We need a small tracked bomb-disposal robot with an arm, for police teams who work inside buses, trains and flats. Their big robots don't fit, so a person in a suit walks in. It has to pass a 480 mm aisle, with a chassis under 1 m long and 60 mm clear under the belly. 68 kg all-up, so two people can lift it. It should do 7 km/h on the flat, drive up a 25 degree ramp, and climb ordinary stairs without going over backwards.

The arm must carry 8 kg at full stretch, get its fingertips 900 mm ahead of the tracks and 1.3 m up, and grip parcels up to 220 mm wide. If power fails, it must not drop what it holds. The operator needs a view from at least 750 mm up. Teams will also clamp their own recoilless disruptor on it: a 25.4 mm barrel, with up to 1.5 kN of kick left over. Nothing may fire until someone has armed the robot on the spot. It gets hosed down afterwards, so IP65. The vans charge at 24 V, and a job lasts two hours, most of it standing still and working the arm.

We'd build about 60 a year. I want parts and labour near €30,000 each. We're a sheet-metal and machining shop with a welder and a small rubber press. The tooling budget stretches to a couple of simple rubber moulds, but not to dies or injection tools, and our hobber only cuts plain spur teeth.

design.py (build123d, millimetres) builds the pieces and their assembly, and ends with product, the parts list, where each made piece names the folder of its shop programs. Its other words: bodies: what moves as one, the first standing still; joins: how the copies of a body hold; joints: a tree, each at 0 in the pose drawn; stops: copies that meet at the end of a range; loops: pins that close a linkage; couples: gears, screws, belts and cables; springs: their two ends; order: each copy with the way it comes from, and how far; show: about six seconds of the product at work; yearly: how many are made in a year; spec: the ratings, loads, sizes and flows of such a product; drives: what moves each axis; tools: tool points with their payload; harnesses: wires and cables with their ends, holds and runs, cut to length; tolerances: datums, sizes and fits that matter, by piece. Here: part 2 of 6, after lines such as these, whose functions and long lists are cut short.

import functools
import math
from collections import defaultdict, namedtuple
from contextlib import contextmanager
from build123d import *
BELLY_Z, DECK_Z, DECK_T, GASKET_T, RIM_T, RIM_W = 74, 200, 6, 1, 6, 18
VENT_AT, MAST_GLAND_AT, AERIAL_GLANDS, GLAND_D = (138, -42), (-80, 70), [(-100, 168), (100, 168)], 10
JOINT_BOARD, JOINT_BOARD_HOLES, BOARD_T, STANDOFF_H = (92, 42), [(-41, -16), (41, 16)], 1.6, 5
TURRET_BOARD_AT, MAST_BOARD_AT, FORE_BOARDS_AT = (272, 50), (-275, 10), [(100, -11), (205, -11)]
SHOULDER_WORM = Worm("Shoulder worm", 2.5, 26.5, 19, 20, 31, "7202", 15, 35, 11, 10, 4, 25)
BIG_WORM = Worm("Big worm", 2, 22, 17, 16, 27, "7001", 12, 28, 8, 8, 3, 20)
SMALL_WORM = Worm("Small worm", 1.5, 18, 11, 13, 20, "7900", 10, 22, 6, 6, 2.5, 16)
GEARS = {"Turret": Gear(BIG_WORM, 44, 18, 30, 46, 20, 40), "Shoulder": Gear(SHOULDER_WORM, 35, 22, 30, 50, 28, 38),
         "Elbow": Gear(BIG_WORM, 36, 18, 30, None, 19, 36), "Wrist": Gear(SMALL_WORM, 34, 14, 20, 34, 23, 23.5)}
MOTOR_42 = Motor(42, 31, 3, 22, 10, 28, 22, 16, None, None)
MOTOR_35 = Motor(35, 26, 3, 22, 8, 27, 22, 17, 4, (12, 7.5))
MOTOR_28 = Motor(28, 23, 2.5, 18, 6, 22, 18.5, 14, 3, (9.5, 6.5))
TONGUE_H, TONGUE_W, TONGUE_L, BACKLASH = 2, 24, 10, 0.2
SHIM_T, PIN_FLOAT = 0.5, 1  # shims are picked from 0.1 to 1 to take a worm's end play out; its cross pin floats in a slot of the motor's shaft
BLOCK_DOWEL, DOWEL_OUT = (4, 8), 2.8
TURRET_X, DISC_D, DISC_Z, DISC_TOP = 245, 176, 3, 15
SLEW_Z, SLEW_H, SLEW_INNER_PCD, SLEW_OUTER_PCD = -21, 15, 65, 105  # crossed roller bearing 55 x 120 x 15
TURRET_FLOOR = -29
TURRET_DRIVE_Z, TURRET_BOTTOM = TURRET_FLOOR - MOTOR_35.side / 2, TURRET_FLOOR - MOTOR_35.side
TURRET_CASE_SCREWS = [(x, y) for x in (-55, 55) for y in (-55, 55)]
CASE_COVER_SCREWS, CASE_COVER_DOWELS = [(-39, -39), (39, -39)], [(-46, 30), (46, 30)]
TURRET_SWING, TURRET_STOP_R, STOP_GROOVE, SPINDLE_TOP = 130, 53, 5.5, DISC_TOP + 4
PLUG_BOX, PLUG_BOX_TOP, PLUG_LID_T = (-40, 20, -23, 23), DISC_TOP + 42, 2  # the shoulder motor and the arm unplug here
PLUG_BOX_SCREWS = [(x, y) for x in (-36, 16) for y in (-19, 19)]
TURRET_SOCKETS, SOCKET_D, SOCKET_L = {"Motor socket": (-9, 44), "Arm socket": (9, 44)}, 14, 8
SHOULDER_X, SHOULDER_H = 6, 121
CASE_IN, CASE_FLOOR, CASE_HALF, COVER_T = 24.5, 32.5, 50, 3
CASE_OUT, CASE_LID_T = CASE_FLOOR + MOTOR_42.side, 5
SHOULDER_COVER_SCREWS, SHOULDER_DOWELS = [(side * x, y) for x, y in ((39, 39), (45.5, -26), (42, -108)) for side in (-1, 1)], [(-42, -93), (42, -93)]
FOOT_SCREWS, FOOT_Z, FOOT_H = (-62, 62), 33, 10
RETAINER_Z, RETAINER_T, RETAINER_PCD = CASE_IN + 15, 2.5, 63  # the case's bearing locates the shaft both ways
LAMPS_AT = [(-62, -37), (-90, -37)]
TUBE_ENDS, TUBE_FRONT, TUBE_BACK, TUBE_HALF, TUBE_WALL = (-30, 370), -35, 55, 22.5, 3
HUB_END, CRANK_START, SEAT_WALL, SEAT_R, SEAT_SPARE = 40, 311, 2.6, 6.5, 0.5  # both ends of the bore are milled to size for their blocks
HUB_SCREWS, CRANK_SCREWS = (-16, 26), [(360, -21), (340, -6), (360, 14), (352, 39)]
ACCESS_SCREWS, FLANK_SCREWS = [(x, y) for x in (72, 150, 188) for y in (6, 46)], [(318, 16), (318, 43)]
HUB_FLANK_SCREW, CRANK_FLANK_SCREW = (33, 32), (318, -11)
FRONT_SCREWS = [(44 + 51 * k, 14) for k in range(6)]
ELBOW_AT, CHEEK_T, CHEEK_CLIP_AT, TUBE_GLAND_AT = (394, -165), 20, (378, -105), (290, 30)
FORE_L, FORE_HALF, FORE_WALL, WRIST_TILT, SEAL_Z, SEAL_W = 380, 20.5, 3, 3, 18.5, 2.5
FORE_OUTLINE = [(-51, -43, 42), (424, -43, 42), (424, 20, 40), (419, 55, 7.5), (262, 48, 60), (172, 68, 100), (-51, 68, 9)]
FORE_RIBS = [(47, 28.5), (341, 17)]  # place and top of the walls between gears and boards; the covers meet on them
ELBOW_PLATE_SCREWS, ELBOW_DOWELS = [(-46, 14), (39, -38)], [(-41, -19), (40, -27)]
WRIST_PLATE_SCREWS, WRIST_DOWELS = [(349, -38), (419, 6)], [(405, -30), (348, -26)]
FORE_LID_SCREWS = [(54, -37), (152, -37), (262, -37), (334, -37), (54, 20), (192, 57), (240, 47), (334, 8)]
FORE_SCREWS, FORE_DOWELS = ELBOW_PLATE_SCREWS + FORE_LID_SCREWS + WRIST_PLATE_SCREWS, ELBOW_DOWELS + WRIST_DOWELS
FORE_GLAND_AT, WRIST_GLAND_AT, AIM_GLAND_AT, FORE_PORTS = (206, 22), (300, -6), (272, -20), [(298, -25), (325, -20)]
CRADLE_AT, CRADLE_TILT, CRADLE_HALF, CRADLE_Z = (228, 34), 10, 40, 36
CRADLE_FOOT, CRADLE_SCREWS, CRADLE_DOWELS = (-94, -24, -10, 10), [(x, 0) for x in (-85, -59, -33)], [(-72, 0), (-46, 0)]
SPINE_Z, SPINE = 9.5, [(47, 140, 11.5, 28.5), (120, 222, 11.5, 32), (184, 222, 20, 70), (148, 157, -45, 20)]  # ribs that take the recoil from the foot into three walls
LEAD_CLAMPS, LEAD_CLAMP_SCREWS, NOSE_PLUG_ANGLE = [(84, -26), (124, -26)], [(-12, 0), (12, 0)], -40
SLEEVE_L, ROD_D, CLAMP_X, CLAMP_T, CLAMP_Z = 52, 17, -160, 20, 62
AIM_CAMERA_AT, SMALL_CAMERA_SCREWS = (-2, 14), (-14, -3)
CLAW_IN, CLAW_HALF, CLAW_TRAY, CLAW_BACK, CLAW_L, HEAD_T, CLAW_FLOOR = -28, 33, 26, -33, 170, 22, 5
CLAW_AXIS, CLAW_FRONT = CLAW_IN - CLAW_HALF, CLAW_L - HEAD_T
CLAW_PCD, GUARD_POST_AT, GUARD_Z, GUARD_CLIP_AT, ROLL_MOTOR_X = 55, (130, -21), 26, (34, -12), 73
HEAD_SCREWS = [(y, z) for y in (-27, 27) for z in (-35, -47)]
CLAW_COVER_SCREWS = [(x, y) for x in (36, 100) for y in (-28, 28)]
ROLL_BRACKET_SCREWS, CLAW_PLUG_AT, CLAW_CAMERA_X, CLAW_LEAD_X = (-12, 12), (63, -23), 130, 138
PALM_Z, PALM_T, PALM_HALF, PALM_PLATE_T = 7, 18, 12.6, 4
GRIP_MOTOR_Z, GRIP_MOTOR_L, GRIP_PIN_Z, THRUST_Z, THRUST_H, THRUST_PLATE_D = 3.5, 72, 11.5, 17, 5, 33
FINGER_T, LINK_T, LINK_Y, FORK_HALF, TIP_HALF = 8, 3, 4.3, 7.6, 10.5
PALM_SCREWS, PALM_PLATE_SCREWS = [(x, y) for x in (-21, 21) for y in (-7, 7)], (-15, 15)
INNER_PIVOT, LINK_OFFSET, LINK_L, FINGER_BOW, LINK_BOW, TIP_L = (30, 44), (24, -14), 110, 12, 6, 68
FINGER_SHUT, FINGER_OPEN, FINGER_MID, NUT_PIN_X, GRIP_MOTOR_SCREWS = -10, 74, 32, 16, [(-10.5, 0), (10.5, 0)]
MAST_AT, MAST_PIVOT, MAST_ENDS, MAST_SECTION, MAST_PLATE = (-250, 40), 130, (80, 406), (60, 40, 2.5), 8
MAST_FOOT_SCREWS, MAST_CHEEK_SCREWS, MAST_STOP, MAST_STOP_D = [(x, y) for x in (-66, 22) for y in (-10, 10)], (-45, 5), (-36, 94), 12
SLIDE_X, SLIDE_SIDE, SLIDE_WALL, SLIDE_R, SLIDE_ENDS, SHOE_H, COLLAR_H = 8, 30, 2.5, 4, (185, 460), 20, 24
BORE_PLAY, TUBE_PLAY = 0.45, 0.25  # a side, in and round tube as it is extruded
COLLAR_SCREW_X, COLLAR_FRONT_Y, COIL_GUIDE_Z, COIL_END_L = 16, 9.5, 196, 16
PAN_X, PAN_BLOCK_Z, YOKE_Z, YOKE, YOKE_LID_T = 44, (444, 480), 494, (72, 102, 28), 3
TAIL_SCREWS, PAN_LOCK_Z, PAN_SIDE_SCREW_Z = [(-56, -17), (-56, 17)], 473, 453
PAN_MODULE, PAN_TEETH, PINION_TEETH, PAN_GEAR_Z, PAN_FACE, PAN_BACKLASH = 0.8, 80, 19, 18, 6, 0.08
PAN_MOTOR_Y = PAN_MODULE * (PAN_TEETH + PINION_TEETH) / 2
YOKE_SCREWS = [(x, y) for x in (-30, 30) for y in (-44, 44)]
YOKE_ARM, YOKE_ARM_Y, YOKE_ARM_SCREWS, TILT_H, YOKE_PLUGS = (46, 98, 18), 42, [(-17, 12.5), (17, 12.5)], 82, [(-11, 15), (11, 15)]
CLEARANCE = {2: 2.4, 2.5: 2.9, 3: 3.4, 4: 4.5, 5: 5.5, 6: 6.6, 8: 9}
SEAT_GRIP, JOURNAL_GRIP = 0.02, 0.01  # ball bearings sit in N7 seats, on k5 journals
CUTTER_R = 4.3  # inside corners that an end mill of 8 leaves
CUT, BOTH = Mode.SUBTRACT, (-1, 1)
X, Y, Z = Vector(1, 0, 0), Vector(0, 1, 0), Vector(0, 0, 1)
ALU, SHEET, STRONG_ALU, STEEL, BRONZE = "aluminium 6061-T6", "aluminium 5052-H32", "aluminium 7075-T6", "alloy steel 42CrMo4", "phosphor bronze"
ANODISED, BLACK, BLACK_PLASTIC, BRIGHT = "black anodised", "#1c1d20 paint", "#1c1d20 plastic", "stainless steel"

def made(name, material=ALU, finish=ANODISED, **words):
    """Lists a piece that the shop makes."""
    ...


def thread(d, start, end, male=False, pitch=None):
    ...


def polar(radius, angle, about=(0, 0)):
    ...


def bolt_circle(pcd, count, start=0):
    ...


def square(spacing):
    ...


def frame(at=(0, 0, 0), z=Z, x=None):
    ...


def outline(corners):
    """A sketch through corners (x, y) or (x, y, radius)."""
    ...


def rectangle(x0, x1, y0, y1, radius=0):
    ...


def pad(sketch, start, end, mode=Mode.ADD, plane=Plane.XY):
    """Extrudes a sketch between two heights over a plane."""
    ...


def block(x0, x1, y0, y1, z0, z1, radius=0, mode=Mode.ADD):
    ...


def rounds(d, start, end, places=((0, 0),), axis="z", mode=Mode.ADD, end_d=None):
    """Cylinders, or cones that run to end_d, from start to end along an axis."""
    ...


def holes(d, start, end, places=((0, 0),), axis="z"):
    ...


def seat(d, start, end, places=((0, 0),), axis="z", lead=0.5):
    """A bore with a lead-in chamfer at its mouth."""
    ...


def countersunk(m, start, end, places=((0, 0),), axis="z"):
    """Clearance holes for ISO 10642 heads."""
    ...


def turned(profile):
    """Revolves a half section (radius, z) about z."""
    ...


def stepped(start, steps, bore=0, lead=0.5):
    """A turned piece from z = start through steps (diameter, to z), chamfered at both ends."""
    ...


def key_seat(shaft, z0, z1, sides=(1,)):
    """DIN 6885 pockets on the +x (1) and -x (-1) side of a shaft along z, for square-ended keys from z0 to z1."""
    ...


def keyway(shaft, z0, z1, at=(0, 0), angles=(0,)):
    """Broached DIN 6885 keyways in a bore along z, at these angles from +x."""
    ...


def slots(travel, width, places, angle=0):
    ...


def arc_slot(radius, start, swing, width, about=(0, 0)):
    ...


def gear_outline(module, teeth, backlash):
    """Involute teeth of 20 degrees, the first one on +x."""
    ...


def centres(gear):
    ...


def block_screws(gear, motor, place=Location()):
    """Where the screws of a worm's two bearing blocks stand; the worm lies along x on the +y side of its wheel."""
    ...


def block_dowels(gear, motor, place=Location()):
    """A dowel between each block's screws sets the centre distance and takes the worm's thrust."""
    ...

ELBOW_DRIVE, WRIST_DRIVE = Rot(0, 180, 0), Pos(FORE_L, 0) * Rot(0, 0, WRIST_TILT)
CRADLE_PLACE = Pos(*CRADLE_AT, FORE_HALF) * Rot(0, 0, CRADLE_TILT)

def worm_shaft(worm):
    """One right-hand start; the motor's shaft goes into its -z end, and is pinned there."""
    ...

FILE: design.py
def bearing_block(worm, motor):
    """Carries one end of a worm; the block at the motor's end carries the motor too."""
    half = motor.side / 2
    with BuildPart() as carrier:
        with BuildSketch():
            RectangleRounded(motor.side, motor.side, 2 if motor.block_screw else 0.5)
            if worm is BIG_WORM:  # room for the wheel's teeth
                with Locations((0, -25.8)):
                    RectangleRounded(28, 20, 3.2, mode=CUT)
        extrude(amount=motor.block)
        if motor.block_screw:
            along, across = motor.block_screws
            for side in BOTH:
                holes(motor.block_screw, side * half, side * 3, [(-across, along), (across, along)], "x")
                holes(BLOCK_DOWEL[0] - SEAT_GRIP, side * half, 0, [(0, along)], "x")
        else:  # tongues pass the worm's thrust into case and cover
            flank = [(half, half - 1), (half, TONGUE_W / 2 + 3, 6.3), (half + TONGUE_H, TONGUE_W / 2)]
            tongue = flank + [(x, -y, *radius) for x, y, *radius in flank[::-1]]
            pad(outline(tongue + [(-x, -y, *radius) for x, y, *radius in tongue]), 0, TONGUE_L)
        seat(worm.bearing_d - SEAT_GRIP, 0, worm.bearing_w + SHIM_T)
        holes(motor.pilot, 0, motor.block)
        holes(CLEARANCE[motor.screw], 0, motor.block, square(motor.holes))
    return carrier.part


@made(SHOULDER_WORM.name, STEEL, "steel")
def make_shoulder_worm():
    return worm_shaft(SHOULDER_WORM)


@made(BIG_WORM.name, STEEL, "steel")
def make_big_worm():
    return worm_shaft(BIG_WORM)


@made(SMALL_WORM.name, STEEL, "steel")
def make_small_worm():
    return worm_shaft(SMALL_WORM)


@made("Bearing block 42", STRONG_ALU, "aluminium")
def make_bearing_block_42():
    return bearing_block(SHOULDER_WORM, MOTOR_42)


@made("Bearing block 35", STRONG_ALU, "aluminium")
def make_bearing_block_35():
    return bearing_block(BIG_WORM, MOTOR_35)


@made("Bearing block 28", STRONG_ALU, "aluminium")
def make_bearing_block_28():
    return bearing_block(SMALL_WORM, MOTOR_28)


def gear_room(gear, motor, play, end):
    """The room of a wheel and its worm's blocks, open toward the motor."""
    worm_y, half = centres(gear), motor.side / 2 + play
    with BuildSketch() as room:
        Circle(47.5)
        add(rectangle(-70, end, worm_y - half, worm_y + half, 4.5))
    return room.sketch


# ---------------------------------------------------------------- Turret

TURRET_CASE_OUTLINE = [(-52, -52, 24), (52, -52, 24), (52, 77, 8), (-52, 77, 3)]
TURRET_BLOCK_SCREWS, TURRET_KEY = block_screws(GEARS["Turret"], MOTOR_35), (TURRET_DRIVE_Z - 10, TURRET_DRIVE_Z + 5)
TURRET_BLOCK_DOWELS = block_dowels(GEARS["Turret"], MOTOR_35)


@made("Turret case", ALU, "aluminium")
def make_turret_case():
    with BuildPart() as case:
        block(-65, 65, -65, 77, TURRET_FLOOR + 4, -DECK_T, 10)
        pad(outline(TURRET_CASE_OUTLINE), TURRET_BOTTOM, TURRET_FLOOR + 4)
        pad(gear_room(GEARS["Turret"], MOTOR_35, 0.4, 47.5), TURRET_BOTTOM, TURRET_FLOOR, CUT)
        seat(120, -DECK_T, SLEW_Z)
        holes(88, SLEW_Z, SLEW_Z - 1)
        holes(46, SLEW_Z, TURRET_FLOOR)
        holes(5, SLEW_Z, SLEW_Z - 10, bolt_circle(SLEW_OUTER_PCD, 8, 22.5))
        holes(6, -DECK_T, -DECK_T - 15, TURRET_CASE_SCREWS)
        holes(8, -DECK_T, TURRET_FLOOR + 3.5, TURRET_BLOCK_SCREWS)
        holes(CLEARANCE[4], SLEW_Z, TURRET_FLOOR, TURRET_BLOCK_SCREWS)
        holes(4, TURRET_BOTTOM, TURRET_BOTTOM + 11, CASE_COVER_SCREWS)
        holes(4, TURRET_FLOOR, TURRET_FLOOR + 5, TURRET_BLOCK_DOWELS)
        holes(4, TURRET_BOTTOM, TURRET_BOTTOM + 8, CASE_COVER_DOWELS)
    return case.part


@made("Turret cover", ALU, "aluminium")
def make_turret_cover():
    with BuildPart() as cover:
        pad(outline(TURRET_CASE_OUTLINE), 0, COVER_T)
        holes(31, 0, COVER_T)
        holes(CLEARANCE[4], 0, COVER_T, CASE_COVER_SCREWS + TURRET_BLOCK_SCREWS)
        holes(4, 0, COVER_T, CASE_COVER_DOWELS + TURRET_BLOCK_DOWELS)
    return cover.part


@made("Turret spindle", STRONG_ALU)
def make_turret_spindle():
    end, shoulder = TURRET_BOTTOM - COVER_T, TURRET_DRIVE_Z + GEARS["Turret"].hub_l / 2
    with BuildPart() as spindle:  # its mouth stands above the disc, out of standing water
        stepped(end, [(30, shoulder), (40, SLEW_Z + 1), (54.96, -DECK_T), (78, DISC_Z), (29.96, SPINDLE_TOP)], 17)
        key_seat(30, end - 2, TURRET_KEY[1], BOTH)
        holes(CLEARANCE[5], -DECK_T, DISC_Z, bolt_circle(SLEW_INNER_PCD, 8))
    return spindle.part


@made("Turret disc")
def make_turret_disc():
    with BuildPart() as disc:
        turned([(15.5, DISC_Z), (84, DISC_Z), (84, DISC_Z + 3), (DISC_D / 2, DISC_Z + 3), (DISC_D / 2, DISC_TOP - 2), (DISC_D / 2 - 2, DISC_TOP), (15.5, DISC_TOP), (15, DISC_TOP - 0.5), (15, DISC_Z + 0.5)])
        pad(arc_slot(TURRET_STOP_R, -TURRET_SWING, 2 * TURRET_SWING, 10.6), DISC_Z, DISC_Z + STOP_GROOVE, CUT)  # its ends meet a screw's head on the deck
        holes(CLEARANCE[5], DISC_Z, DISC_TOP, bolt_circle(SLEW_INNER_PCD, 8))
        holes(10, DISC_TOP, DISC_TOP - 5.5, bolt_circle(SLEW_INNER_PCD, 8))
        holes(8, DISC_Z, DISC_TOP, [(SHOULDER_X + x, y) for x in FOOT_SCREWS for y in (-FOOT_Z, FOOT_Z)])
        holes(3, DISC_TOP, DISC_TOP - 9, PLUG_BOX_SCREWS)
    return disc.part


@made("Plug box")
def make_plug_box():
    rear, front, _, half = PLUG_BOX
    room = [(rear + SOCKET_L, 3 - half, 5.3), (front - 12, 3 - half, 5.3), (front - 3, 12 - half, 5.3)]
    with BuildPart() as box:  # closes the spindle's mouth
        block(*PLUG_BOX, DISC_TOP, PLUG_BOX_TOP, 4)
        pad(outline(room + [(x, -y, r) for x, y, r in room[::-1]]), SPINDLE_TOP, PLUG_BOX_TOP, CUT)
        seat(30.1, DISC_TOP, SPINDLE_TOP)
        holes(CLEARANCE[3], DISC_TOP, PLUG_BOX_TOP, PLUG_BOX_SCREWS)
        holes(SOCKET_D, rear, rear + SOCKET_L + 2, TURRET_SOCKETS.values(), "x")
    return box.part


@made("Plug box lid")
def make_plug_box_lid():
    with BuildPart() as lid:
        block(*PLUG_BOX, 0, PLUG_LID_T, 4)
        holes(CLEARANCE[3], 0, PLUG_LID_T, PLUG_BOX_SCREWS)
    return lid.part


# ---------------------------------------------------------------- Shoulder and upper arm

SHOULDER_CASE_OUTLINE = [(-CASE_HALF, -SHOULDER_H), (CASE_HALF, -SHOULDER_H), (CASE_HALF, 51, 22), (-CASE_HALF, 51, 22)]
SHOULDER_WORM_Y, BLOCK_END = -centres(GEARS["Shoulder"]), SHOULDER_WORM.collar + MOTOR_42.block + 0.2
RETAINER_SCREWS = bolt_circle(RETAINER_PCD, 6)


def shoulder_foot(side, half):
    """The flange that is screwed to the disc, and the opening in the shoulder behind a 6006 bearing's seat."""
    toe = [(69, -SHOULDER_H), (69, FOOT_H - SHOULDER_H), (half, FOOT_H - SHOULDER_H, 5.3), (half, FOOT_H + 8 - SHOULDER_H), (half - 4, FOOT_H - SHOULDER_H)]
    pad(outline(toe + [(-x, *rest) for x, *rest in toe[::-1]]), *sorted((side * CASE_IN, side * (2 * FOOT_Z - CASE_IN))))
    holes(CLEARANCE[8], -SHOULDER_H, FOOT_H - SHOULDER_H, [(x, side * FOOT_Z) for x in FOOT_SCREWS], "y")
    holes(48, side * CASE_IN, side * (CASE_IN + 2))


def tongue_recess(z0, z1):
    """Two pockets place the worm's blocks; their outer walls take its thrust."""
    end, half = SHOULDER_WORM.collar + TONGUE_L + 0.02, MOTOR_42.side / 2 + 0.03
    for side in BOTH:
        block(*sorted((side * (SHOULDER_WORM.collar - 0.1), side * end)), SHOULDER_WORM_Y - half, SHOULDER_WORM_Y + half, z0, z1, CUTTER_R, CUT)


@made("Shoulder case")
def make_shoulder_case():
    with BuildPart() as case:
        pad(outline(SHOULDER_CASE_OUTLINE), CASE_IN, CASE_OUT)
        pad(Rot(180, 0, 0) * gear_room(GEARS["Shoulder"], MOTOR_42, 0.03, BLOCK_END), CASE_FLOOR, CASE_OUT, CUT)
        pad(slots(MOTOR_42.side, 11, [(BLOCK_END - 5.5, SHOULDER_WORM_Y)], 90), CASE_FLOOR, CASE_OUT, CUT)  # frees the block's corners
        tongue_recess(CASE_FLOOR - TONGUE_H - 0.1, CASE_FLOOR)
        block(-32, 32, FOOT_H - SHOULDER_H, -88, CASE_FLOOR, CASE_OUT, 9, CUT)  # lightening pocket
        rounds(70, CASE_FLOOR, RETAINER_Z)
        seat(55 - SEAT_GRIP, RETAINER_Z, CASE_IN + 2)
        holes(3, RETAINER_Z, RETAINER_Z - 10, RETAINER_SCREWS)
        shoulder_foot(1, CASE_HALF)
        holes(4, CASE_OUT, CASE_OUT - 11, SHOULDER_COVER_SCREWS)
        holes(6, CASE_OUT, CASE_OUT - 9, SHOULDER_DOWELS)
    return case.part


@made("Bearing retainer", "mild steel S235", "steel")
def make_bearing_retainer():
    with BuildPart() as retainer:  # holds the outer ring of a 6006 bearing against the worm's side force
        rounds(75, 0, RETAINER_T)
        holes(GEARS["Shoulder"].hub_d + 1, 0, RETAINER_T)
        countersunk(3, RETAINER_T, 0, RETAINER_SCREWS)
    return retainer.part


@made("Shoulder cover")
def make_shoulder_cover():
    with BuildPart() as cover:
        pad(outline(SHOULDER_CASE_OUTLINE), 0, CASE_LID_T)
        tongue_recess(0, TONGUE_H + 0.1)
        holes(CLEARANCE[4], 0, CASE_LID_T, SHOULDER_COVER_SCREWS)
        holes(6, 0, CASE_LID_T, SHOULDER_DOWELS)
    return cover.part


@made("Shoulder stand")
def make_shoulder_stand():
    with BuildPart() as stand:
        pad(outline([(-34, -SHOULDER_H), (34, -SHOULDER_H), (34, 34, 33), (-34, 34, 33)]), -52, -CASE_IN)
        shoulder_foot(-1, 34)
        seat(55 - SEAT_GRIP, -52, -CASE_IN - 2)
        block(-16, 18, 12 - SHOULDER_H, -45, -52, -CASE_IN, 9, CUT)  # the lamps are wired from here
        holes(8, 34, 18, LAMPS_AT, "x")
    return stand.part


WHEEL_END = CASE_FLOOR + (MOTOR_42.side + GEARS["Shoulder"].hub_l) / 2
HUB_KEY, HUB_KEYWAYS, SHOULDER_KEY = (-18, 18), (-90, 90), (WHEEL_END - 27.5, WHEEL_END - 0.5)


@made("Shoulder shaft", STEEL, "steel")
def make_shoulder_shaft():
    with BuildPart() as shaft:
        stepped(-49, [(30 + JOURNAL_GRIP, -TUBE_HALF - 4), (36, -TUBE_HALF), (30 + JOURNAL_GRIP, WHEEL_END - 0.2)])
        key_seat(30, *HUB_KEY, BOTH)
        key_seat(30, SHOULDER_KEY[0], WHEEL_END + 2, BOTH)
        holes(8, WHEEL_END, WHEEL_END - 20)
        seat(16, -49, 4, lead=1.5)  # the cable comes in along the axis and leaves into the tube
        holes(14, -15, 0, [(0, -6)], "y")
    return shaft.part


@made("Shaft cap")
def make_shaft_cap():
    with BuildPart() as cap:
        stepped(0, [(36, 5.5)], lead=1)
        countersunk(8, 5.5, 0)
    return cap.part


def tube_seat(x0, x1, play=0.05, mode=Mode.ADD):
    """The section of the seats in the upper arm's tube, less the play."""
    gap = SEAT_WALL + play
    pad(rectangle(TUBE_FRONT + gap, TUBE_BACK - gap, gap - TUBE_HALF, TUBE_HALF - gap, SEAT_R), x0, x1, mode, Plane.YZ)


@made("Shoulder hub")
def make_shoulder_hub():
    with BuildPart() as hub:
        tube_seat(TUBE_ENDS[0], HUB_END)
        seat(30, hub.part.bounding_box().min.Z, TUBE_HALF)
        keyway(30, -TUBE_HALF, TUBE_HALF, angles=HUB_KEYWAYS)
        holes(4, TUBE_HALF, TUBE_HALF - 15, [HUB_FLANK_SCREW])
        holes(14, HUB_END, 0, [(0, -6)], "x")
        for wall, way in ((TUBE_FRONT, 1), (TUBE_BACK, -1)):
            holes(6, wall, wall + way * 20, [(x, 0) for x in HUB_SCREWS], "y")
    return hub.part


@made("Crank block")
def make_crank_block():
    with BuildPart() as plug:  # closes the tube and takes the squeeze of the cheeks' screws
        tube_seat(CRANK_START, TUBE_ENDS[1])
        holes(4, TUBE_HALF, TUBE_HALF - 15, [*FLANK_SCREWS, CRANK_FLANK_SCREW])
        holes(CLEARANCE[8], -TUBE_HALF, TUBE_HALF, CRANK_SCREWS)
    return plug.part


@made("Upper arm tube")
def make_upper_arm_tube():
    inner = TUBE_HALF - TUBE_WALL
    with BuildPart() as tube:
        block(*TUBE_ENDS, TUBE_FRONT, TUBE_BACK, -TUBE_HALF, TUBE_HALF)
        block(*TUBE_ENDS, TUBE_FRONT + TUBE_WALL, TUBE_BACK - TUBE_WALL, -inner, inner, mode=CUT)
        tube_seat(TUBE_ENDS[0], HUB_END + SEAT_SPARE, 0, CUT)
        tube_seat(CRANK_START - SEAT_SPARE, TUBE_ENDS[1], 0, CUT)
        with BuildSketch():  # shaft and keys pass here
            Circle(15.2)
            add(rectangle(-5.5, 5.5, -20, 20, 3.2))
        extrude(amount=TUBE_HALF, both=True, mode=CUT)
        holes(CLEARANCE[8], -TUBE_HALF, TUBE_HALF, CRANK_SCREWS)
        holes(CLEARANCE[6], TUBE_FRONT, TUBE_BACK, [(x, 0) for x in HUB_SCREWS], "y")
        block(82, 178, 11, 41, inner, TUBE_HALF, 8, CUT)  # a hand hole for the cable
        holes(3, inner, TUBE_HALF, ACCESS_SCREWS)
        holes(CLEARANCE[4], inner, TUBE_HALF, FLANK_SCREWS)
        countersunk(4, TUBE_HALF, inner, [HUB_FLANK_SCREW, CRANK_FLANK_SCREW])
        holes(3, TUBE_FRONT, TUBE_FRONT + TUBE_WALL, FRONT_SCREWS, "y")
        holes(GLAND_D, -TUBE_HALF, -inner, [TUBE_GLAND_AT])
    return tube.part


@made("Access plate")
def make_access_plate():
    with BuildPart() as plate:
        block(65, 195, 0, 52, 0, COVER_T, 5)
        holes(CLEARANCE[3], 0, COVER_T, ACCESS_SCREWS)
    return plate.part


@made("Front strip")
def make_front_strip():
    with BuildPart() as strip:
        block(38, 345, 1 - TUBE_HALF, TUBE_HALF - 1, 0, 1.5, 3)
        holes(CLEARANCE[3], 0, 1.5, FRONT_SCREWS)
    return strip.part


def crank_cheek():
    x, y = ELBOW_AT
    pad(outline([(414, TUBE_BACK + 1, 34), (x + 23, y - 23, 22), (x - 17, y - 23, 22), (324, -10, 30), (336, TUBE_BACK + 1, 24)]), 0, CHEEK_T)
    seat(25, 0, CHEEK_T / 2, [ELBOW_AT])
    seat(25, CHEEK_T, CHEEK_T / 2, [ELBOW_AT])
    keyway(25, 0, CHEEK_T, ELBOW_AT)


@made("Right cheek")
def make_right_cheek():
    with BuildPart() as cheek:
        crank_cheek()
        holes(8, 0, 16.5, CRANK_SCREWS)
    return cheek.part


@made("Left cheek")
def make_left_cheek():
    with BuildPart() as cheek:
        crank_cheek()
        holes(CLEARANCE[8], 0, CHEEK_T, CRANK_SCREWS)
        holes(15, 0, 8, CRANK_SCREWS)
        holes(3, 0, 10, [CHEEK_CLIP_AT])
    return cheek.part


# ---------------------------------------------------------------- Forearm

ELBOW_KEY, WRIST_KEY, CHEEK_KEY = (-9, 9), (-11, 11), (TUBE_HALF + 3.5, TUBE_HALF + 19.5)


@made("Elbow shaft", STEEL, "steel")
def make_elbow_shaft():
    end, shoulder = TUBE_HALF + CHEEK_T - 0.2, SEAL_Z + SEAL_W - 0.2
    with BuildPart() as shaft:
        stepped(-end, [(25 + JOURNAL_GRIP, -shoulder), (30 + JOURNAL_GRIP, shoulder), (25 + JOURNAL_GRIP, end)])
        key_seat(30, *ELBOW_KEY, BOTH)
        for side in (-1, 1):
            key_seat(25, *sorted((side * CHEEK_KEY[0], side * (end + 2))))
            holes(8, side * end, side * (end - 19))
    return shaft.part


ELBOW_SLEEVE, WRIST_SLEEVE = 36, 23.5  # on which the O-rings run
ELBOW_SEAT, WRIST_SEAT = ((0, 0), 55, 10.5, ELBOW_SLEEVE), ((FORE_L, 0), 32, 11.5, WRIST_SLEEVE)  # 16006 at the elbow and 6804 at the wrist
ELBOW_BLOCK_SCREWS = block_screws(GEARS["Elbow"], MOTOR_35, ELBOW_DRIVE)
WRIST_BLOCK_SCREWS = block_screws(GEARS["Wrist"], MOTOR_28, WRIST_DRIVE)
ELBOW_BLOCK_DOWELS = block_dowels(GEARS["Elbow"], MOTOR_35, ELBOW_DRIVE)
WRIST_BLOCK_DOWELS = block_dowels(GEARS["Wrist"], MOTOR_28, WRIST_DRIVE)
FORE_INSIDE = FORE_HALF - FORE_WALL
NOSE_X, NOSE_Y, NOSE_R = FORE_OUTLINE[1]
NOSE_PLUG = Pos(NOSE_X - NOSE_R, NOSE_Y + NOSE_R) * Rot(0, 0, NOSE_PLUG_ANGLE) * frame((NOSE_R, 0, 0), X)


def forearm_boss(side, at, outer, mouth, sleeve):
    """A bearing's seat, and behind it the bore in which an O-ring seals the shaft."""
    rounds(outer + 7, side * FORE_INSIDE, side * mouth, [at])
    seat(outer - SEAT_GRIP, side * mouth, side * SEAL_Z, [at])
    holes(sleeve + 3.5, side * mouth, side * FORE_HALF, [at])


@made("Forearm")
def make_forearm():
    with BuildPart() as forearm:
        pad(outline(FORE_OUTLINE), -FORE_INSIDE, FORE_HALF)
        for floor in (SPINE_Z, MOTOR_28.side / 2, FORE_INSIDE):
            with BuildSketch(Plane.XY.offset(-FORE_INSIDE)):
                add(outline(FORE_OUTLINE))
                offset(amount=-FORE_WALL - CUTTER_R)
                with Locations(*FORE_SCREWS, *FORE_DOWELS):
                    Circle(4 + CUTTER_R, mode=CUT)
                for x, top in FORE_RIBS:
                    add(rectangle(x - 4 - CUTTER_R, x + 4 + CUTTER_R, -60, top + CUTTER_R, CUTTER_R + 1), mode=CUT)
                if floor > SPINE_Z:
                    for x0, x1, y0, y1 in SPINE:
                        add(rectangle(x0 - CUTTER_R, x1 + CUTTER_R, y0 - CUTTER_R, y1 + CUTTER_R, CUTTER_R + 1), mode=CUT)
                if floor == FORE_INSIDE:  # the wrist's bearing blocks stand on a thicker floor
                    add(rectangle(FORE_L - 48, 2 * FORE_L, -60, 60), mode=CUT)
                offset(amount=CUTTER_R)
            extrude(amount=FORE_INSIDE + floor, mode=CUT)
        forearm_boss(1, *ELBOW_SEAT)
        forearm_boss(1, *WRIST_SEAT)
        countersunk(4, FORE_HALF, FORE_INSIDE, ELBOW_BLOCK_SCREWS)
        countersunk(3, FORE_HALF, MOTOR_28.side / 2, WRIST_BLOCK_SCREWS)
        holes(4, FORE_INSIDE, FORE_HALF, ELBOW_BLOCK_DOWELS)
        holes(4, MOTOR_28.side / 2, MOTOR_28.side / 2 + 4, WRIST_BLOCK_DOWELS)
        holes(3, -FORE_INSIDE, 10 - FORE_INSIDE, FORE_SCREWS)
        holes(4, -FORE_INSIDE, 8 - FORE_INSIDE, FORE_DOWELS)
        holes(GLAND_D, FORE_INSIDE, FORE_HALF, [WRIST_GLAND_AT, AIM_GLAND_AT, *FORE_PORTS])
        with Locations(CRADLE_PLACE):
            holes(CLEARANCE[6], 0, SPINE_Z - FORE_HALF, CRADLE_SCREWS)
            holes(6, 0, SPINE_Z - FORE_HALF, CRADLE_DOWELS)  # the reamer goes through these into the cradle's foot
        with Locations(*LEAD_CLAMPS):
            holes(3, FORE_INSIDE, FORE_HALF, LEAD_CLAMP_SCREWS)
        with Locations(NOSE_PLUG):  # the wrist's wheel is greased here
            holes(4, 0, -12)
        with Locations(*FORE_BOARDS_AT):
            holes(3, FORE_INSIDE, FORE_HALF, [(x, -y) for x, y in JOINT_BOARD_HOLES])
    return forearm.part


def forearm_cover(x0, x1, places, dowels=()):
    """The stretch of the forearm's left wall from x0 to x1."""
    pad(outline(FORE_OUTLINE) & rectangle(x0 + 0.1, x1 - 0.1, -FORE_L, FORE_L), -FORE_HALF, -FORE_INSIDE)
    countersunk(3, -FORE_HALF, -FORE_INSIDE, places)
    if dowels:
        holes(4, -FORE_HALF, -FORE_INSIDE, dowels)


@made("Elbow plate")
def make_elbow_plate():
    with BuildPart() as plate:
        forearm_cover(-FORE_L, FORE_RIBS[0][0], ELBOW_PLATE_SCREWS, ELBOW_DOWELS)
        forearm_boss(-1, *ELBOW_SEAT)
        countersunk(4, -FORE_HALF, -FORE_INSIDE, ELBOW_BLOCK_SCREWS)
        holes(4, -FORE_HALF, -FORE_INSIDE, ELBOW_BLOCK_DOWELS)
    return plate.part


@made("Forearm lid")
def make_forearm_lid():
    with BuildPart() as lid:  # opens the room of the boards and leaves both joints whole
        forearm_cover(FORE_RIBS[0][0], FORE_RIBS[1][0], FORE_LID_SCREWS)
        holes(GLAND_D, -FORE_HALF, -FORE_INSIDE, [FORE_GLAND_AT])
    return lid.part


@made("Wrist plate")
def make_wrist_plate():
    worm_y, top = centres(GEARS["Wrist"]), -MOTOR_28.side / 2
    with BuildPart() as plate:
        forearm_cover(FORE_RIBS[1][0], 2 * FORE_L, WRIST_PLATE_SCREWS, WRIST_DOWELS)
        forearm_boss(-1, *WRIST_SEAT)
        for side in BOTH:  # pads for the worm's blocks
            pad(WRIST_DRIVE * rectangle(*sorted((side * 24, side * 34)), worm_y - 11, worm_y + 11, 2), -FORE_INSIDE, top)
        countersunk(3, -FORE_HALF, top, WRIST_BLOCK_SCREWS)
        holes(4, top, top - 4, WRIST_BLOCK_DOWELS)
    return plate.part

@made("Wrist shaft", STRONG_ALU, "aluminium")
def make_wrist_shaft():
    with BuildPart() as shaft:
        stepped(CLAW_IN - 3, [(39.96, CLAW_IN), (72, -FORE_HALF - 1), (WRIST_SLEEVE, -SEAL_Z), (20 + JOURNAL_GRIP, GUARD_Z - 0.2)])
        key_seat(20, *WRIST_KEY, BOTH)
        holes(6, GUARD_Z, GUARD_Z - 17)
        holes(5, CLAW_IN, -FORE_HALF, bolt_circle(CLAW_PCD, 4, 45))
    return shaft.part


@made("Cable guard")
def make_cable_guard():
    x, y = GUARD_POST_AT
    with BuildPart() as guard:
        pad(outline([(-22, 16, 12), (x + 10, y + 9, 7), (x + 10, y - 10, 7), (10, y - 10, 10)]), 0, COVER_T)
        pad(outline([(48, 0, 3), (x - 12, y + 5, 3), (x - 12, y - 5, 3), (48, y - 5, 3)]), 0, COVER_T, CUT)
        holes(CLEARANCE[6], 0, COVER_T)
        holes(12.2, 0, COVER_T, [GUARD_POST_AT])
        holes(3, 0, COVER_T, [GUARD_CLIP_AT])
    return guard.part


@made("Guard post")
def make_guard_post():
    with BuildPart() as post:
        stepped(CLAW_IN - CLAW_FLOOR, [(12, CLAW_IN), (15, GUARD_Z), (12, GUARD_Z + COVER_T)], 9, 0.3)
    return post.part


@made("Cradle plate", ALU, BLACK)
def make_cradle_plate():
    edge = CRADLE_HALF - 12
    with BuildPart() as plate:
        pad(outline([(-105, -edge + 8, 5), (-SLEEVE_L - 10, -edge), (8, -edge, 2), (-6, -6, 14), (14, edge, 2), (-SLEEVE_L - 10, edge), (-105, edge - 8, 5)]), 0, 8)
        countersunk(3, 8, 0, [(AIM_CAMERA_AT[0] + x, AIM_CAMERA_AT[1]) for x in SMALL_CAMERA_SCREWS])
    return plate.part


@made("Cradle foot", ALU, BLACK)
def make_cradle_foot():
    with BuildPart() as foot:
        block(*CRADLE_FOOT, 0, CRADLE_Z - 4)
        holes(6, 0, 19, CRADLE_SCREWS)
        holes(6 - SEAT_GRIP, 0, 9, CRADLE_DOWELS)
    return foot.part


SLEEVE_PIN, SLEEVE_SCREW = 13, 40  # a cross pin holds the rod, a set screw the laser


@made("Cradle sleeve", ALU, BLACK)
def make_cradle_sleeve():
    with BuildPart() as sleeve:
        stepped(0, [(24, SLEEVE_L)], ROD_D + 0.1)
        holes(5, 12, -12, [(0, SLEEVE_PIN)], "x")
        holes(4, 12, 0, [(0, SLEEVE_SCREW)], "x")
    return sleeve.part


ROD_L = -CLAMP_X - CLAMP_T - SLEEVE_L / 2


@made("Cradle rod")
def make_cradle_rod():
    with BuildPart() as rod:
        rounds(ROD_D, 0, ROD_L)
        holes(6, 0, 16)
        holes(5, ROD_D / 2, -ROD_D / 2, [(0, ROD_L - SLEEVE_L / 2 + SLEEVE_PIN)], "x")
    return rod.part


CLAMP_RING, CLAMP_SCREW = CLAMP_Z - CRADLE_Z, 25


@made("Tool clamp")
def make_tool_clamp():
    with BuildPart() as clamp:
        with BuildSketch() as shape:
            SlotCenterToCenter(2 * CRADLE_HALF, 20)
            with Locations((0, CLAMP_RING)):
                Circle(19)
            add(rectangle(-10, 10, CLAMP_RING, CLAMP_RING + 32, 3))
            fillet([v for v in shape.vertices() if abs(math.hypot(v.X, v.Y - CLAMP_RING) - 19) < 0.01 and abs(v.X) < 18], CUTTER_R)
        extrude(amount=CLAMP_T)
        holes(25.4, 0, CLAMP_T, [(0, CLAMP_RING)])  # for tools of one inch
        block(-2.3, 2.3, CLAMP_RING, CLAMP_RING + 33, 0, CLAMP_T, mode=CUT)
        holes(CLEARANCE[6], 0, CLAMP_T, [(-CRADLE_HALF, 0), (CRADLE_HALF, 0)])
        holes(CLEARANCE[6], 10, 0, [(CLAMP_RING + CLAMP_SCREW, CLAMP_T / 2)], "x")
        holes(6, -10, 0, [(CLAMP_RING + CLAMP_SCREW, CLAMP_T / 2)], "x")
    return clamp.part


# ---------------------------------------------------------------- Claw

TRAY_FLOOR, TRAY_RIM = CLAW_IN - CLAW_FLOOR, CLAW_IN - CLAW_TRAY
CLAW_OUTLINE = [(CLAW_BACK, -CLAW_HALF, 22), (CLAW_FRONT, -CLAW_HALF), (CLAW_FRONT, CLAW_HALF), (CLAW_BACK, CLAW_HALF, 22)]


@made("Claw body")
def make_claw_body():
    with BuildPart() as body:
        pad(outline(CLAW_OUTLINE), TRAY_RIM, CLAW_IN)
        with BuildSketch(Plane.XY.offset(TRAY_RIM)):
            add(outline([(CLAW_BACK + 3, -30, 19), (CLAW_FRONT - 10, -30), (CLAW_FRONT - 10, 30), (CLAW_BACK + 3, 30, 19)]))
            offset(amount=-CUTTER_R)
            with Locations(*CLAW_COVER_SCREWS):
                Circle(3.5 + CUTTER_R, mode=CUT)
            offset(amount=CUTTER_R)
        extrude(amount=CLAW_TRAY - CLAW_FLOOR, mode=CUT)
        holes(39, CLAW_FRONT - 10, CLAW_FRONT, [(0, CLAW_AXIS)], "x")  # its rim keeps the roll bearings in
        seat(40, CLAW_IN, TRAY_FLOOR)
        countersunk(5, TRAY_FLOOR, CLAW_IN, bolt_circle(CLAW_PCD, 4, 45))
        holes(12.1, CLAW_IN, TRAY_FLOOR, [GUARD_POST_AT])
        holes(CLEARANCE[4], CLAW_IN, TRAY_FLOOR, [(ROLL_MOTOR_X + 5, y) for y in ROLL_BRACKET_SCREWS])
        holes(4, CLAW_IN, TRAY_FLOOR, [CLAW_PLUG_AT])  # for the leak test
        holes(4, CLAW_FRONT, CLAW_FRONT - 9, HEAD_SCREWS, "x")
        holes(3, TRAY_RIM, TRAY_RIM + 10, CLAW_COVER_SCREWS)
    return body.part


@made("Claw cover", "PA12", BLACK_PLASTIC)
def make_claw_cover():
    far = CLAW_AXIS - CLAW_HALF
    with BuildPart() as cover:
        pad(outline(CLAW_OUTLINE), TRAY_RIM - 3, TRAY_RIM)
        pad(outline([(-25, TRAY_RIM), (-21, CLAW_AXIS - 22, 9), (21, CLAW_AXIS - 22, 9), (25, TRAY_RIM)]), -24, 92, plane=Plane.YZ)
        pad(outline([(84, TRAY_RIM), (92, far, 4), (CLAW_FRONT, far), (CLAW_FRONT, TRAY_RIM)]), -CLAW_HALF, CLAW_HALF, plane=Plane.XZ)
        pad(outline([(-22.8, TRAY_RIM), (-19.2, CLAW_AXIS - 19.8, 6.8), (19.2, CLAW_AXIS - 19.8, 6.8), (22.8, TRAY_RIM)]), -21.5, 100, CUT, Plane.YZ)
        block(94, CLAW_FRONT, -30, 30, far + 3, TRAY_RIM, mode=CUT)
        rounds(9.4, TRAY_RIM, far, CLAW_COVER_SCREWS[2:])
        holes(6.4, TRAY_RIM - 3, far, CLAW_COVER_SCREWS)
        holes(CLEARANCE[3], TRAY_RIM, far, CLAW_COVER_SCREWS)
        holes(CLEARANCE[3], far + 3, far, [(CLAW_CAMERA_X + x, 0) for x in SMALL_CAMERA_SCREWS])
        holes(10, far + 3, far, [(CLAW_LEAD_X, 0)])  # the camera's lead
    return cover.part


@made("Claw head")
def make_claw_head():
    with BuildPart() as head:
        block(-CLAW_HALF, CLAW_HALF, -CLAW_HALF, CLAW_HALF, 0, HEAD_T, 2)
        seat(42 - SEAT_GRIP, 0, 20)
        holes(37, 20, HEAD_T)
        holes(CLEARANCE[4], 0, HEAD_T, [(y, z - CLAW_AXIS) for y, z in HEAD_SCREWS])
        holes(8, HEAD_T, HEAD_T - 3.5, [(y, z - CLAW_AXIS) for y, z in HEAD_SCREWS])
    return head.part


@made("Roll bracket", ALU, "aluminium")
def make_roll_bracket():
    foot = TRAY_FLOOR - CLAW_AXIS
    with BuildPart() as bracket:
        block(-17.5, 17.5, -17.5, foot, 0, 10, 3)
        seat(MOTOR_35.pilot, 0, 10)
        holes(CLEARANCE[3], 0, 10, square(MOTOR_35.holes))
        holes(4, foot, foot - 10, [(y, 5) for y in ROLL_BRACKET_SCREWS], "y")
    return bracket.part


ROLL_PIN_Z = ROLL_MOTOR_X - CLAW_L + MOTOR_35.pin_at


@made("Roll spindle", STRONG_ALU)
def make_roll_spindle():
    with BuildPart() as spindle:  # the grip motor lies inside it
        stepped(-84, [(22, -73), (30 + JOURNAL_GRIP, -2), (33.5, 1), (52, PALM_Z)])
        seat(THRUST_PLATE_D, PALM_Z, GRIP_MOTOR_Z)
        holes(27, GRIP_MOTOR_Z, -70)
        seat(8, -84, -70)
        holes(3, 11, -11, [(0, ROLL_PIN_Z)], "x")
        holes(7, 15, 0, [(0, -65)], "x")
        holes(4, 1, PALM_Z, PALM_SCREWS)
    return spindle.part


@made("Thrust plate", STEEL, "steel")
def make_thrust_plate():
    with BuildPart() as plate:  # passes the opening thrust into the spindle, past the motor
        stepped(GRIP_MOTOR_Z, [(THRUST_PLATE_D - 0.06, PALM_Z)], 10, 0.3)
        holes(CLEARANCE[2.5], GRIP_MOTOR_Z, PALM_Z, GRIP_MOTOR_SCREWS)
    return plate.part


@made("Palm")
def make_palm():
    with BuildPart() as palm:
        block(-30, 30, -PALM_HALF, PALM_HALF, 0, PALM_T, 2)
        seat(16 - SEAT_GRIP, 0, THRUST_Z + THRUST_H - PALM_Z)  # thrust ball bearing 8 x 16 x 5
        holes(8.2, 0, PALM_T)
        holes(CLEARANCE[4], 0, PALM_T, PALM_SCREWS)
        holes(8, PALM_T, PALM_T - 4, PALM_SCREWS)
        holes(CLEARANCE[2.5], 0, PALM_T, GRIP_MOTOR_SCREWS)
        holes(5, PALM_T, PALM_T - 2.5, GRIP_MOTOR_SCREWS)
        holes(4, -PALM_HALF, PALM_HALF, [(x, PALM_T / 2) for x in PALM_PLATE_SCREWS], "y")
    return palm.part


OUTER_PIVOT = (INNER_PIVOT[0] + LINK_OFFSET[0], INNER_PIVOT[1] + LINK_OFFSET[1])
PIN_D, FINGER_PIN_D, NUT_PIN_D, NUT_PIN_FLATS = 6, 8, 8, 5


@made("Palm plate", STRONG_ALU)
def make_palm_plate():
    half = [(30, PALM_Z + 2, 6), (63, 23, 7), (63, 37, 7), (32, 56, 12), (10, 48, 10)]
    with BuildPart() as plate:
        pad(outline(half + [(-x, y, r) for x, y, r in half[::-1]]), 0, PALM_PLATE_T)
        for d, (x, y) in ((FINGER_PIN_D, INNER_PIVOT), (PIN_D, OUTER_PIVOT)):
            holes(d, 0, PALM_PLATE_T, [(-x, y), (x, y)])
        holes(CLEARANCE[4], 0, PALM_PLATE_T, [(x, PALM_Z + PALM_T / 2) for x in PALM_PLATE_SCREWS])
    return plate.part


def bow(height, start=0, end=1):
    """Part of the arc from a link's root to its tip, which lies on +y."""
    return Edge.make_three_point_arc((0, 0), (height, LINK_L / 2), (0, LINK_L)).trim(start, end)


NUT_LEVER = INNER_PIVOT[0] - NUT_PIN_X


@made("Finger", STRONG_ALU)
def make_finger():
    lever = 180 + FINGER_MID
    with BuildPart() as finger:
        with BuildSketch() as shape:
            SlotArc(bow(FINGER_BOW), 18)
            add(outline([(-11, -11, 10.5), (8, -11, 10), (21, -7, 3), (21, 7, 3), (8, 11, 10), (-11, 11, 10.5)]), rotation=lever)
            fillet([shape.vertices().sort_by_distance((*polar(11, angle), 0))[0] for angle in (25, 130)], 3.3)
            SlotCenterPoint(polar(20, lever), polar(NUT_LEVER - 3.3, lever), NUT_PIN_FLATS + 0.08, mode=CUT)  # fork for the nut's pin
            for start, end in ((0.13, 0.23), (0.345, 0.445), (0.555, 0.655), (0.77, 0.87)):
                SlotArc(bow(FINGER_BOW, start, end), 8, mode=CUT)
        extrude(amount=FINGER_T)
        holes(FINGER_PIN_D, 0, FINGER_T)
        holes(PIN_D, 0, FINGER_T, [(0, LINK_L)])
    return finger.part


@made("Finger link", STRONG_ALU)
def make_finger_link():
    with BuildPart() as link:
        with BuildSketch():
            SlotArc(bow(LINK_BOW), 8)
            with Locations((0, 0), (0, LINK_L)):
                Circle(6.5)
        extrude(amount=LINK_T)
        holes(PIN_D, 0, LINK_T, [(0, 0), (0, LINK_L)])
        holes(CLEARANCE[3], 0, LINK_T, [(LINK_BOW, LINK_L / 2)])
    return link.part


TIP_FACE, PAD_T, PAD_L = -8.8, 2, 17
VEE_Y, VEE_HALF, VEE_ANGLE = 31, 18, 20  # seats pipes and handles
VEE_ROOT = (TIP_FACE + VEE_HALF * math.tan(math.radians(VEE_ANGLE)), VEE_Y)


@made("Jaw tip", ALU, "gold anodised")
def make_jaw_tip():
    with BuildPart() as tip:
        vee = [(TIP_FACE, VEE_Y + VEE_HALF), (*VEE_ROOT, 5.3), (TIP_FACE, VEE_Y - VEE_HALF)]
        pad(outline([(TIP_FACE, -6, 5), (28, -27, 6), (34, -4, 10), (9, 36, 40), (3, TIP_L, 2), (TIP_FACE, TIP_L), *vee]), -TIP_HALF, TIP_HALF)
        block(-10, 36, -30, 11, -FORK_HALF, FORK_HALF, mode=CUT)
        holes(PIN_D, -TIP_HALF, TIP_HALF, [(0, 0), LINK_OFFSET])
    return tip.part


@made("Jaw pad", "rubber NBR", "black rubber")
def make_jaw_pad():
    with BuildPart() as lining:
        block(-TIP_HALF, TIP_HALF, -PAD_L / 2, PAD_L / 2, 0, PAD_T, 1)
    return lining.part


@made("Grip screw", STEEL, "steel", threads=[thread(8, (0, 0, 26), (0, 0, 63), True)])
def make_grip_screw():
    with BuildPart() as spindle:  # its collar lies between a thrust bearing and a washer, and has end play on the motor's pin
        stepped(PALM_Z + 1.1, [(15, THRUST_Z), (8, 23.5), (6.2, 26), (8, 63)])
        holes(6, PALM_Z, 15.7)
        holes(2.8, 7.5, -7.5, [(0, GRIP_PIN_Z)], "x")
    return spindle.part


@made("Grip nut", BRONZE, "bronze", threads=[thread(8, (0, 0, -6), (0, 0, 6))])
def make_grip_nut():
    half = PALM_HALF - 0.2
    with BuildPart() as nut:
        block(-23, 23, -half, half, -6, 6, 1)
        for side in (-1, 1):
            block(*sorted((side * 6.7, side * 30)), -LINK_Y, LINK_Y, -6, 6, 2.2, CUT)
        holes(8, -6, 6)
        holes(NUT_PIN_D, -half, half, [(-NUT_PIN_X, 0), (NUT_PIN_X, 0)], "y")
    return nut.part


@made("Nut pin", STEEL, "steel")
def make_nut_pin():
    with BuildPart() as pin:  # turns in the nut, so that its flats lie on the flanks of the finger's fork
        stepped(0.2 - PALM_HALF, [(NUT_PIN_D - 0.04, PALM_HALF - 0.2)])
        for side in BOTH:
            block(*sorted((side * NUT_PIN_FLATS / 2, side * NUT_PIN_D)), -NUT_PIN_D, NUT_PIN_D, -LINK_Y, LINK_Y, mode=CUT)
    return pin.part


# ---------------------------------------------------------------- Mast and camera head

MAST_HALF, CLINCH_D = MAST_SECTION[1] / 2, 10.5
COLLAR_Z = MAST_ENDS[1] - COLLAR_H / 2


@made("Mast foot")
def make_mast_foot():
    with BuildPart() as foot:
        block(-78, 34, -36, 36, 0, MAST_PLATE, 4)
        holes(CLEARANCE[6], 0, MAST_PLATE, MAST_FOOT_SCREWS)
        countersunk(4, 0, MAST_PLATE, [(x, side * (MAST_HALF + MAST_PLATE / 2)) for x in MAST_CHEEK_SCREWS for side in (-1, 1)])
    return foot.part


def mast_cheek(pivot_d):
    with BuildPart() as cheek:
        pad(outline([(-56, MAST_PLATE), (16, MAST_PLATE), (30, MAST_PIVOT + 24, 24), (-30, MAST_PIVOT + 24, 24), (-60, 80, 20)]), 0, MAST_PLATE)
        holes(pivot_d, 0, MAST_PLATE, [(0, MAST_PIVOT)])
        holes(CLEARANCE[5], 0, MAST_PLATE, [MAST_STOP])
        holes(4, MAST_PLATE, MAST_PLATE + 16, [(x, MAST_PLATE / 2) for x in MAST_CHEEK_SCREWS], "y")
    return cheek.part


@made("Left mast cheek")
def make_left_mast_cheek():
    return mast_cheek(8.2)


@made("Right mast cheek")
def make_right_mast_cheek():
    return mast_cheek(CLINCH_D)  # for an M8 clinch nut, which cannot turn with the lever


@made("Mast stop")
def make_mast_stop():
    with BuildPart() as stop:  # the mast meets it upright and folded
        rounds(MAST_STOP_D, -MAST_HALF, MAST_HALF)
        for side in (-1, 1):
            holes(5, side * MAST_HALF, side * 6)
    return stop.part


@made("Mast tube", ALU, BLACK)
def make_mast_tube():
    deep, wide, wall = MAST_SECTION
    with BuildPart() as tube:
        block(-deep / 2, deep / 2, -wide / 2, wide / 2, *MAST_ENDS)
        block(wall - deep / 2, deep / 2 - wall, wall - wide / 2, wide / 2 - wall, *MAST_ENDS, mode=CUT)
        holes(8.2, -MAST_HALF, MAST_HALF, [(0, MAST_PIVOT)], "y")
        holes(CLEARANCE[4], -MAST_HALF, MAST_HALF, [(-COLLAR_SCREW_X, COLLAR_Z)], "y")
        holes(4, -MAST_HALF, MAST_HALF, [(COLLAR_SCREW_X, COLLAR_Z)], "y")
        holes(4, deep / 2, 0, [(side * COLLAR_FRONT_Y, COLLAR_Z) for side in BOTH], "x")
        holes(CLEARANCE[6], -deep / 2, 0, [(0, COLLAR_Z)], "x")
        holes(5, -MAST_HALF, MAST_HALF, [(SLIDE_X, SLIDE_ENDS[0] - 2.5)], "y")
    return tube.part


def mast_plug(z0, z1):
    deep, wide = (side / 2 - MAST_SECTION[2] - BORE_PLAY for side in MAST_SECTION[:2])
    block(-deep, deep, -wide, wide, z0, z1, 2.5)


def slide_hole(z0, z1):
    half = SLIDE_SIDE / 2 + TUBE_PLAY
    block(SLIDE_X - half, SLIDE_X + half, -half, half, z0, z1, 3.2, CUT)


@made("Mast collar", "acetal (POM)", BLACK_PLASTIC)
def make_mast_collar():
    with BuildPart() as collar:
        mast_plug(-COLLAR_H, 0)
        block(-30, 30, -MAST_HALF, MAST_HALF, 0, 4, 1)
        slide_hole(-COLLAR_H, 4)
        for side in (-1, 1):
            holes(4, side * MAST_HALF, side * 5, [(-COLLAR_SCREW_X, -COLLAR_H / 2)], "y")
            holes(4.2, side * MAST_HALF, side * 14, [(COLLAR_SCREW_X, -COLLAR_H / 2)], "y")  # the screws' tips locate the thin walls
            holes(4.2, 30, 22, [(side * COLLAR_FRONT_Y, -COLLAR_H / 2)], "x")
        holes(6, -30, 0, [(0, -COLLAR_H / 2)], "x")
    return collar.part


@made("Mast shoe", "acetal (POM)", BLACK_PLASTIC)
def make_mast_shoe():
    with BuildPart() as shoe:
        mast_plug(0, SHOE_H)
        slide_hole(0, SHOE_H)
        holes(5, -30, 30, [(0, SHOE_H / 2)], "x")
    return shoe.part


@made("Mast slide")
def make_mast_slide():
    half, inner = SLIDE_SIDE / 2, SLIDE_SIDE / 2 - SLIDE_WALL
    with BuildPart() as tube:
        block(-half, half, -half, half, *SLIDE_ENDS, SLIDE_R)
        block(-inner, inner, -inner, inner, *SLIDE_ENDS, SLIDE_R - SLIDE_WALL, CUT)
        holes(5, -half, half, [(0, SLIDE_ENDS[0] + SHOE_H / 2)], "x")
        holes(5, -half, half, [(0, SLIDE_ENDS[1] - 8)], "y")
    return tube.part


@made("Coil guide", ALU, BLACK)
def make_coil_guide():
    deep, wide, play = MAST_SECTION[0] / 2, MAST_SECTION[1] / 2, TUBE_PLAY + 0.1
    with BuildPart() as guide:
        block(-70, 64, -29, 29, 0, 6, 14)
        block(-deep - 2 * play, deep, -wide - play, wide + play, 0, 6, mode=CUT)  # it is welded lying against the tube's front
        holes(GLAND_D, 0, 6, [(PAN_X, 0)])
        holes(6, 0, 6, TAIL_SCREWS)  # two knurled screws on its tail take accessories
    return guide.part


@made("Pan block")
def make_pan_block():
    low, high = PAN_BLOCK_Z
    with BuildPart() as carrier:
        pad(outline([(-13, -21, 6), (PAN_X + 21, -21, 20), (PAN_X + 21, 21, 20), (-13, 21, 6)]), low, high)
        slide_hole(low, SLIDE_ENDS[1])
        seat(20, high, high - 16, [(PAN_X, 0)])
        holes(GLAND_D, low, high, [(PAN_X, 0)])
        holes(5, -21, 21, [(SLIDE_X, SLIDE_ENDS[1] - 8)], "y")
        holes(5, -21, 0, [(PAN_X, PAN_LOCK_Z)], "y")
        holes(5, -21, -9, [(PAN_X, PAN_SIDE_SCREW_Z)], "y")
    return carrier.part


@made("Pan neck")
def make_pan_neck():
    foot = PAN_BLOCK_Z[1] - YOKE_Z
    with BuildPart() as neck:
        stepped(foot - 15, [(19.96, foot), (30, -1), (23.5, 2), (20 + JOURNAL_GRIP, PAN_GEAR_Z + PAN_FACE)], 12.5)
    return neck.part


@made("Pan gear", "brass C360", "brass")
def make_pan_gear():
    with BuildPart() as gear:  # bonded to the neck
        pad(gear_outline(PAN_MODULE, PAN_TEETH, PAN_BACKLASH), 0, PAN_FACE)
        rounds(23.5, -2, 0)
        seat(20.05, PAN_FACE, -2, lead=0.3)
    return gear.part


@made("Pan pinion", STEEL, "steel")
def make_pan_pinion():
    with BuildPart() as pinion:
        pad(gear_outline(PAN_MODULE, PINION_TEETH, PAN_BACKLASH), 0, PAN_FACE + 1)
        rounds(12, -7, 0)
        holes(4, -7, PAN_FACE + 1)
        holes(3, 6, 0, [(0, -3.5)], "x")
    return pinion.part


@made("Yoke base")
def make_yoke_base():
    deep, wide, high = YOKE
    room = [(33.5, 30, 5), (23, 40, 5), (17, 48.5, 5)]
    room += [(-x, y, r) for x, y, r in room[::-1]]
    with BuildPart() as base:
        block(-deep / 2, deep / 2, -wide / 2, wide / 2, 0, high, 4)
        pad(outline(room + [(-x, -y, r) for x, y, r in room]), 3, high, CUT)
        rounds(39, 3, PAN_GEAR_Z - 0.3)
        seat(32 - SEAT_GRIP, 0, 16)  # its shoulder rests on two 6804 bearings, and the gear keeps it from lifting
        holes(27, 16, PAN_GEAR_Z)
        holes(3, high, high - 10, YOKE_SCREWS)
        holes(3, deep / 2, 30, YOKE_PLUGS, "x")  # the gears are greased here
    return base.part


PAN_MOTOR_SCREWS = [(-5.5, PAN_MOTOR_Y), (5.5, PAN_MOTOR_Y)]
YOKE_FOOT_SCREWS = [(x, side * (YOKE_ARM_Y + y)) for x, y in YOKE_ARM_SCREWS for side in BOTH]
TOWER_Y, TOWER_H = 30, 52  # the left arm's hood over the pan motor
